**Kick-off: spring-loaded test probe pin**

Our fixture customers test soldered circuit boards on beds of nails, with hundreds of probes pressed at once. They want a replaceable probe for the 2.54 mm grid. We plan 2,000,000 a year at a works cost below $1.20 each.

**Fit**
- The receptacle takes a round body of 1.36 ±0.02 mm. Its entry needs a rear end rounded to at least 0.4 mm radius.
- At rest the tip stands 24.5 ±0.2 mm from the rear end, level with probes already in the fixture.
- A plastic pusher seats the probe by its tip, with up to 20 N.

**Duty**
- The tip must centre on clipped round leads of 0.5 to 0.8 mm and cut through flux and oxide.
- The fixture stops the board 2.7 mm after first touch. Tall leads and warped boards need at least 3.5 mm of available travel, and the board must never touch the body.
- Force: at least 0.25 N at first touch, and 1.1 to 1.6 N at 2.7 mm. More would overload the fixture's press.
- Side play at the tip: at most 0.05 mm either way from centre.
- Current 2.5 A; resistance below 60 milliohms from tip to body.
- Life: 80,000 strokes of 2.7 mm.
- Room air with flux residue, and heated or cooled test cells from -40 to 100 °C.

**Our shop**
We make small precision metal contacts. Our drawing press cannot take blanks for very deep, narrow shells. There is no labour for adjusting or soldering probes one by one. A worn probe is thrown away, so it need not open.

# The design

## What 1.36 mm leaves to work with

The probe must guide a tip, push it and carry current inside a 1.36 mm body. Three load cases matter:

- **Working stroke:** 2.7 mm, 80,000 times, at 1.1 to 1.6 N.
- **Overtravel:** at least 3.5 mm. I choose 4.0 mm, ended by a metal stop so that the spring never closes solid.
- **Insertion:** 20 N on the tip, which drives the plunger to that stop and then pushes the body.

Current matters as much as force. A spring that fits has about 94 mm of 0.17 mm wire in its active coils. In stainless steel that is 0.00072 ohm·mm × 94 / 0.0227 mm² = 3 ohms. The current must therefore cross directly from plunger to barrel.

## Where the spring goes, and what stops the plunger

| Choice | Option | Result |
|---|---|---|
| Spring | Around the plunger | A 0.98 mm coil of 0.17 mm wire has a 0.64 mm hole. The rod through it is too thin for a crown that straddles a 0.8 mm lead, so it needs a wider head and a reduced front bearing |
| | **Behind the plunger** | The plunger can fill the bore |
| Stops | Mouth rolled inward | With 0.07 mm of overlap on a 1.0 mm tail, the shaft shrinks to about 0.83 mm. With the same lands its crown takes leads to about 0.76 mm. The inward stop is still missing |
| | **One ridge in the bore, plunger necked past it** | Stops both ways; the shaft stays 1.0 mm |
| Side contact | Flat tail | The plunger can float in its play and leave the current to the spring |
| | Ball between spring and tail | Works, but adds a fourth piece to buy and load |
| | **Slanted tail** | Side force with no extra piece |

The cost aim settles the last choice and keeps the probe to three pieces.

## Spending the 24.5 mm

From the rear end:

| Use | Length, mm | Ends at, mm |
|---|---|---|
| Dome and spring seat | 0.36 | 0.36 |
| Fitted spring | 11.65 | 12.0 |
| Plunger tail, on its longer side | 0.7 | 12.7 |
| Ridge between the shoulders | 0.4 | 13.1 |
| Stroke | 4.0 | 17.1 |
| Front bearing at rest | 2.3 | 19.4, the mouth |
| Plunger outside | 5.1 | 24.5 |

At full stroke the tip still stands 1.1 mm outside the mouth. The crown notches are 0.57 mm deep, so their roots stay outside too and the board clears the barrel.

## A spring in a 1.04 mm bore

The outside diameter is 0.98 mm. I want about 0.37 N/mm, so that the force rises by 1 N over 2.7 mm.

| Wire, mm | Active coils for 0.37 N/mm | Outcome |
|---|---|---|
| 0.16 | 28 | Shear stress about 20% higher at the stop |
| **0.17** | **37** | Solid at about 6.8 mm; 7.65 mm is available at full stroke |
| 0.18 | 48 | Over 9 mm solid; does not fit |

Free length is 12.7 mm, so the drawn compression at rest is 1.05 mm. About 0.2 mm of that goes as the end coils settle into the dome and on the slant. Preload is therefore 0.31 N settled and 0.39 N unsettled; I rate it at 0.35 N. The same reasoning gives 1.35 N at 2.7 mm and 1.8 N at 4.0 mm.

Shear stress at working stroke is 8 × 1.35 × 0.81 / (π × 0.17³) = 570 MPa, or 750 MPa with the curvature factor of 1.33. At the stop it is about 1,000 MPa.

## Play that still lets the tip point straight

The shaft and tail are 1.0 mm and the bore is 1.04 mm. Plating adds 0.011 mm to the plunger's diameter and takes 0.004 mm from the bore, which leaves 0.025 mm of play.

At rest, the worst position, the bearings span 7.3 mm and the tip overhangs 5.15 mm. The tip can move 0.0125 + 0.025 × 5.15 / 7.3 = 0.03 mm either way. Bore tolerance of ±0.005 mm and shaft tolerance of ±0.002 mm raise this to 0.04 mm. A bore held only to ±0.03 mm could give 0.07 mm at one limit and jam at the other, so the bore is ironed on a carbide punch.

## The ridge, the neck and the slant

A rolled groove 0.09 mm deep, centred 12.9 mm from the rear, closes the bore to 0.86 mm. It overlaps the 1.0 mm shoulders by 0.07 mm a side and clears the 0.7 mm neck by 0.08 mm a side. The neck measures 4.4 mm between its outer shoulder edges: 4.0 mm of stroke plus 0.4 mm for the ridge. The shoulders slope at 45° so that a turning tool can follow them.

The tail is cut at 15°. The spring then presses it sideways with tan 15° = 27% of its force: about 0.09 N at first touch and 0.36 N at working stroke, before friction.

## Four points for a clipped lead

Two crossed 60° notches leave four points with lands about 0.05 mm wide. Their inner corners lie 0.465 mm from the axis, so a centred lead of up to 0.93 mm fits between them. Smaller leads settle deeper on the four sloping edges.

## Making two million

| Piece | Material | Process | What it asks of the shape |
|---|---|---|---|
| Barrel | Brass C260, gold over nickel | Cup extruded from a slug and ironed; annealed, trimmed, countersunk, tumbled, plated; groove rolled at assembly | Even 0.16 mm wall; rounded bottom; no undercut before assembly; 0.3 mm rear hole for plating baths and air |
| Plunger | Beryllium copper, gold over nickel | Neck turned on ground wire; slant ground; tumbled; notches ground; plated | Full wire diameter at both bearings; notches straight through; no tumbling after the points are cut |
| Spring | Stainless steel 304 | Coiled automatically, ends closed, stress-relieved | Coil index of 4.8; clearance in the bore |

The barrel is 18 bores deep, which rules out our drawing press. Drilling that depth from bar would be slow and waste most of the brass. Brass would also make a cheaper plunger, but its points would blunt sooner.

We buy slug stock, hard ground beryllium copper wire and spring wire. There are no bought components.

## Closing the probe

1. Stand the plated barrel mouth up and drop in the spring.
2. Insert the plunger tail first and press until its neck lies under the roller.
3. Roll the groove and release the plunger against the ridge.
4. Press once to the stop to preset the spring, then check length, return, force and resistance.

The groove is the only fastening, so nothing is soldered or adjusted.

## Check against the brief

| Target | Verdict |
|---|---|
| Body 1.36 ±0.02 mm; rear radius 0.4 mm or more | Radius met: 0.5 mm. Body met nominally: 1.36 mm, or 1.371 mm if plated as thickly as the plunger; that leaves 0.009 mm for forming, so the outside needs its own tolerance |
| Tip at 24.5 ±0.2 mm | Met as drawn: 24.5 mm; the groove position and the plunger's 11.8 mm from tail shoulder to tip share the ±0.2 mm, and their tolerances are still to be set |
| Leads 0.5 to 0.8 mm | Met for size: up to 0.93 mm; cutting through flux to be tested |
| Travel 3.5 mm or more, body clear of board | Met: 4.0 mm, with 1.1 mm still outside |
| 0.25 N or more at first touch | Met nominally, before friction: 0.31 N settled; a free length 0.2 mm short would miss it, so force is checked on every probe, and the spring must come out of presetting at most 0.15 mm short or be made longer |
| 1.1 to 1.6 N at 2.7 mm | Met nominally, before friction: 1.31 to 1.39 N. Not shown with friction from the 0.36 N side force and the spring's rate tolerance; both must be added up before the spring is ordered |
| Side play 0.05 mm or less | Met: 0.04 mm at the tolerance limit, at rest |
| 2.5 A, below 60 milliohms | To be tested; rated for 3 A and 50 milliohms, or 0.45 W |
| 80,000 working strokes | To be tested, for spring and points |
| Room air with flux residue, -40 to 100 °C | To be tested; spring relaxation when hot is not worked out |
| 20 N insertion | To be tested at the ridge and the points. Direct stress at the groove is 20 / (π × (0.59² - 0.43²)) = 39 MPa, before bending |
| 2,000,000 a year, no individual adjustment | No adjustment: met, with automatic forming and one rolled closure. Output not shown: cycle times for grinding, rolling and checking are to be worked out |
| Below $1.20 | Not costed; served by three pieces, the slanted tail, the rolled closure and annealing in bulk |

I accept three weak spots. The full 4.0 mm is for insertion and occasional overtravel; the spring is not expected to last 80,000 strokes there. The mouth is unsealed, so solvent can wash flux into the bore, and crowns should be brushed dry with tips down. The fine points need the plastic pusher, because a steel one would flatten them.

design.py (build123d, millimetres) builds the pieces and their assembly, and ends with product, the parts list, where each made piece names the folder of its shop programs. Its other words: bodies: what moves as one, the first standing still; joints: a tree, each at 0 in the pose drawn; stops: copies that meet at the end of a range; springs: their two ends; order: each copy with the way it comes from, and how far; show: about six seconds of the product at work; set: formed after fitting; part_of: the larger machine; yearly: how many are made in a year; spec: the ratings, loads, sizes and flows of such a product.

FILE: design.py
from math import radians, sqrt, tan

from build123d import *


LENGTH = 24.5
STROKE = 4.0
WORKING_STROKE = 2.7
EDGE_R = 0.05  # tumbled edges

# Barrel
BARREL_D = 1.36  # plugs into the receptacle for the 2.54 (100 mil) test grid
BARREL_L = 19.4
DOME_R = 0.5
BORE_D = 1.04  # +-0.005, ironed on a carbide punch
LEAD_IN = 0.05  # countersink in the mouth
GROOVE_AT = 12.9
GROOVE_R = 0.13
GROOVE_DEPTH = 0.09  # closes the bore to 0.86
VENT_D = 0.3  # passes air and plating baths
RIDGE_W = 0.4  # where the plunger's shoulders meet the crimp
WALL = (BARREL_D - BORE_D) / 2
RIDGE_R = GROOVE_R + WALL  # the crimp inside the bore
GROOVE_CENTRE = (BARREL_D / 2 - GROOVE_DEPTH + GROOVE_R, GROOVE_AT)

# Plunger
SHAFT_D = 1.0  # ground wire +-0.002; 0.025 of play in the bore once both are plated
NOTCH_ANGLE = 60
NOTCH_DEPTH = 0.57  # leaves a land of 0.05 on each point
NECK_D = 0.7
SHOULDER_ANGLE = 45
TAIL_L = 0.7
BIAS_ANGLE = 15  # turns a quarter of the spring's force against the bore
NECK_L = STROKE + RIDGE_W
NECK_DEPTH = (SHAFT_D - NECK_D) / 2
BIAS_EDGE = (-SHAFT_D / 2, 0, 0)
TAIL_AT = GROOVE_AT - RIDGE_W / 2 - TAIL_L
PLUNGER_L = LENGTH - TAIL_AT
NOTCH_ROOT = PLUNGER_L - NOTCH_DEPTH

# Spring: 0.35 N at rest, 1.35 N at working stroke, 1.8 N at full stroke
WIRE_D = 0.17
SPRING_D = 0.98
ACTIVE_COILS = 37
FREE_L = 12.7  # 0.2 of it goes as the end coils settle into the dome and on the slope
SPRING_AT = DOME_R - sqrt((DOME_R - WALL) ** 2 - (DOME_R - (BARREL_D - SPRING_D) / 2) ** 2)  # seated in the dome
SPRING_TO = TAIL_AT + EDGE_R * tan(radians(BIAS_ANGLE))  # seated on the bias face
FITTED_L = SPRING_TO - SPRING_AT

STANDING = (Align.CENTER, Align.CENTER, Align.MIN)


def make_shell():
    """The barrel before it is crimped."""
    with BuildPart() as shell:
        Cylinder(BARREL_D / 2, BARREL_L, align=STANDING)
        fillet(shell.edges().sort_by(Axis.Z)[0], DOME_R)
        offset(amount=-WALL, openings=shell.faces().sort_by(Axis.Z)[-1])
        fillet(shell.faces().sort_by(Axis.Z)[-1].outer_wire().edges(), EDGE_R)
        chamfer(shell.faces().sort_by(Axis.Z)[-1].inner_wires().edges(), LEAD_IN)
        Hole(VENT_D / 2)
    return shell.part


def make_barrel():
    with BuildPart() as barrel:
        add(make_shell())
        # Ridge that stops the plunger both ways
        with BuildSketch(Plane.XZ):
            with Locations(GROOVE_CENTRE):
                Circle(RIDGE_R)
            with Locations((0, GROOVE_AT)):
                Rectangle(BARREL_D, 2 * RIDGE_R, mode=Mode.INTERSECT)
        revolve(axis=Axis.Z)
        # Rolled groove
        with Locations((0, 0, GROOVE_AT)):
            Torus(GROOVE_CENTRE[0], GROOVE_R, mode=Mode.SUBTRACT)
    return barrel.part


def make_plunger():
    with BuildPart() as plunger:
        Cylinder(SHAFT_D / 2, PLUNGER_L, align=STANDING)
        # Neck that runs through the crimp
        with BuildSketch(Plane.XZ):
            with Locations((SHAFT_D / 2 - NECK_DEPTH / 2, TAIL_L + NECK_L / 2)):
                Trapezoid(NECK_L, NECK_DEPTH, SHOULDER_ANGLE, rotation=90)
        revolve(axis=Axis.Z, mode=Mode.SUBTRACT)
        # Bias face across the whole tail
        split(bisect_by=Plane(BIAS_EDGE).rotated((0, -BIAS_ANGLE, 0)))
        fillet(plunger.faces().sort_by(Axis.Z)[0].edges(), EDGE_R)
        # Crown: two crossed notches leave four points
        half = NOTCH_DEPTH * tan(radians(NOTCH_ANGLE / 2))
        for plane in (Plane.XZ, Plane.YZ):
            with BuildSketch(plane):
                Polygon((0, NOTCH_ROOT), (half, PLUNGER_L), (-half, PLUNGER_L), align=None)
            extrude(amount=SHAFT_D, both=True, mode=Mode.SUBTRACT)
    return plunger.part


def make_spring():
    # The room that the coil takes as fitted
    with BuildPart() as spring:
        with BuildSketch():
            Circle(SPRING_D / 2)
            Circle(SPRING_D / 2 - WIRE_D, mode=Mode.SUBTRACT)
        extrude(amount=FITTED_L)
    return spring.part


def on_axis(x):
    return (x, 0, BARREL_D / 2)


if __name__ == "__main__":
    assembly = Compound(children=[
        Location(on_axis(0), (0, 90, 0)) * make_barrel(),  # Barrel-1
        Location(on_axis(SPRING_AT), (0, 90, 0)) * make_spring(),  # Spring-1
        Location(on_axis(TAIL_AT), (0, 90, 45)) * make_plunger(),  # Plunger-1
    ])

product = {
    "name": "Spring-loaded test probe",
    "yearly": 2000000,
    "part_of": "bed-of-nails test fixture",
    "pieces": {
        "Barrel": {"folder": "barrel", "material": "brass C260", "finish": "gold", "set": True},
        "Plunger": {"folder": "plunger", "material": "beryllium copper", "finish": "gold"},
        "Spring": {"folder": "spring", "material": "stainless steel 304", "finish": "stainless steel"},
    },
    "bodies": {"barrel": ["Barrel-1", "Spring-1"], "plunger": ["Plunger-1"]},
    # The plunger slides between the two sides of the crimp, and is free to turn all round
    "joints": [{"name": "stroke", "type": "turn-slide", "on": "barrel", "moves": "plunger",
                "at": on_axis(BARREL_L), "axis": [-1, 0, 0], "range": [0, STROKE]}],
    "stops": [{"joint": "stroke.slide", "at": end, "between": ["Plunger-1", "Barrel-1"]} for end in (0, STROKE)],
    "springs": [{"copy": "Spring-1", "from": ["barrel", on_axis(SPRING_AT)], "to": ["plunger", on_axis(SPRING_TO)]}],
    "order": [{"put": ["Barrel-1"]},
              {"put": ["Spring-1"], "from": [1, 0, 0], "travel": BARREL_L},
              {"put": ["Plunger-1"], "from": [1, 0, 0], "travel": BARREL_L}],  # then the groove is rolled
    "show": [{"move": {"stroke.slide": to}, "seconds": 1.5} for to in (WORKING_STROKE, 0, STROKE, 0)],
    "spec": {
        "size": [LENGTH, BARREL_D, BARREL_D],
        "grams": 0.18,
        "range_c": [-55, 120],
        "watts": 0.45,  # 3 A through 50 milliohms at most
        "mates": [["Barrel-1", "probe receptacle 100 mil", on_axis(0), [-1, 0, 0]]],
        "work": [{"drive": "stroke.slide", "by": "finger", "out": "stroke.slide", "travel": STROKE, "newtons": 1.8}],
        "loads": [{"joint": "stroke.slide", "newtons": 20}],  # pushed into its receptacle with a plastic pusher
    },
}
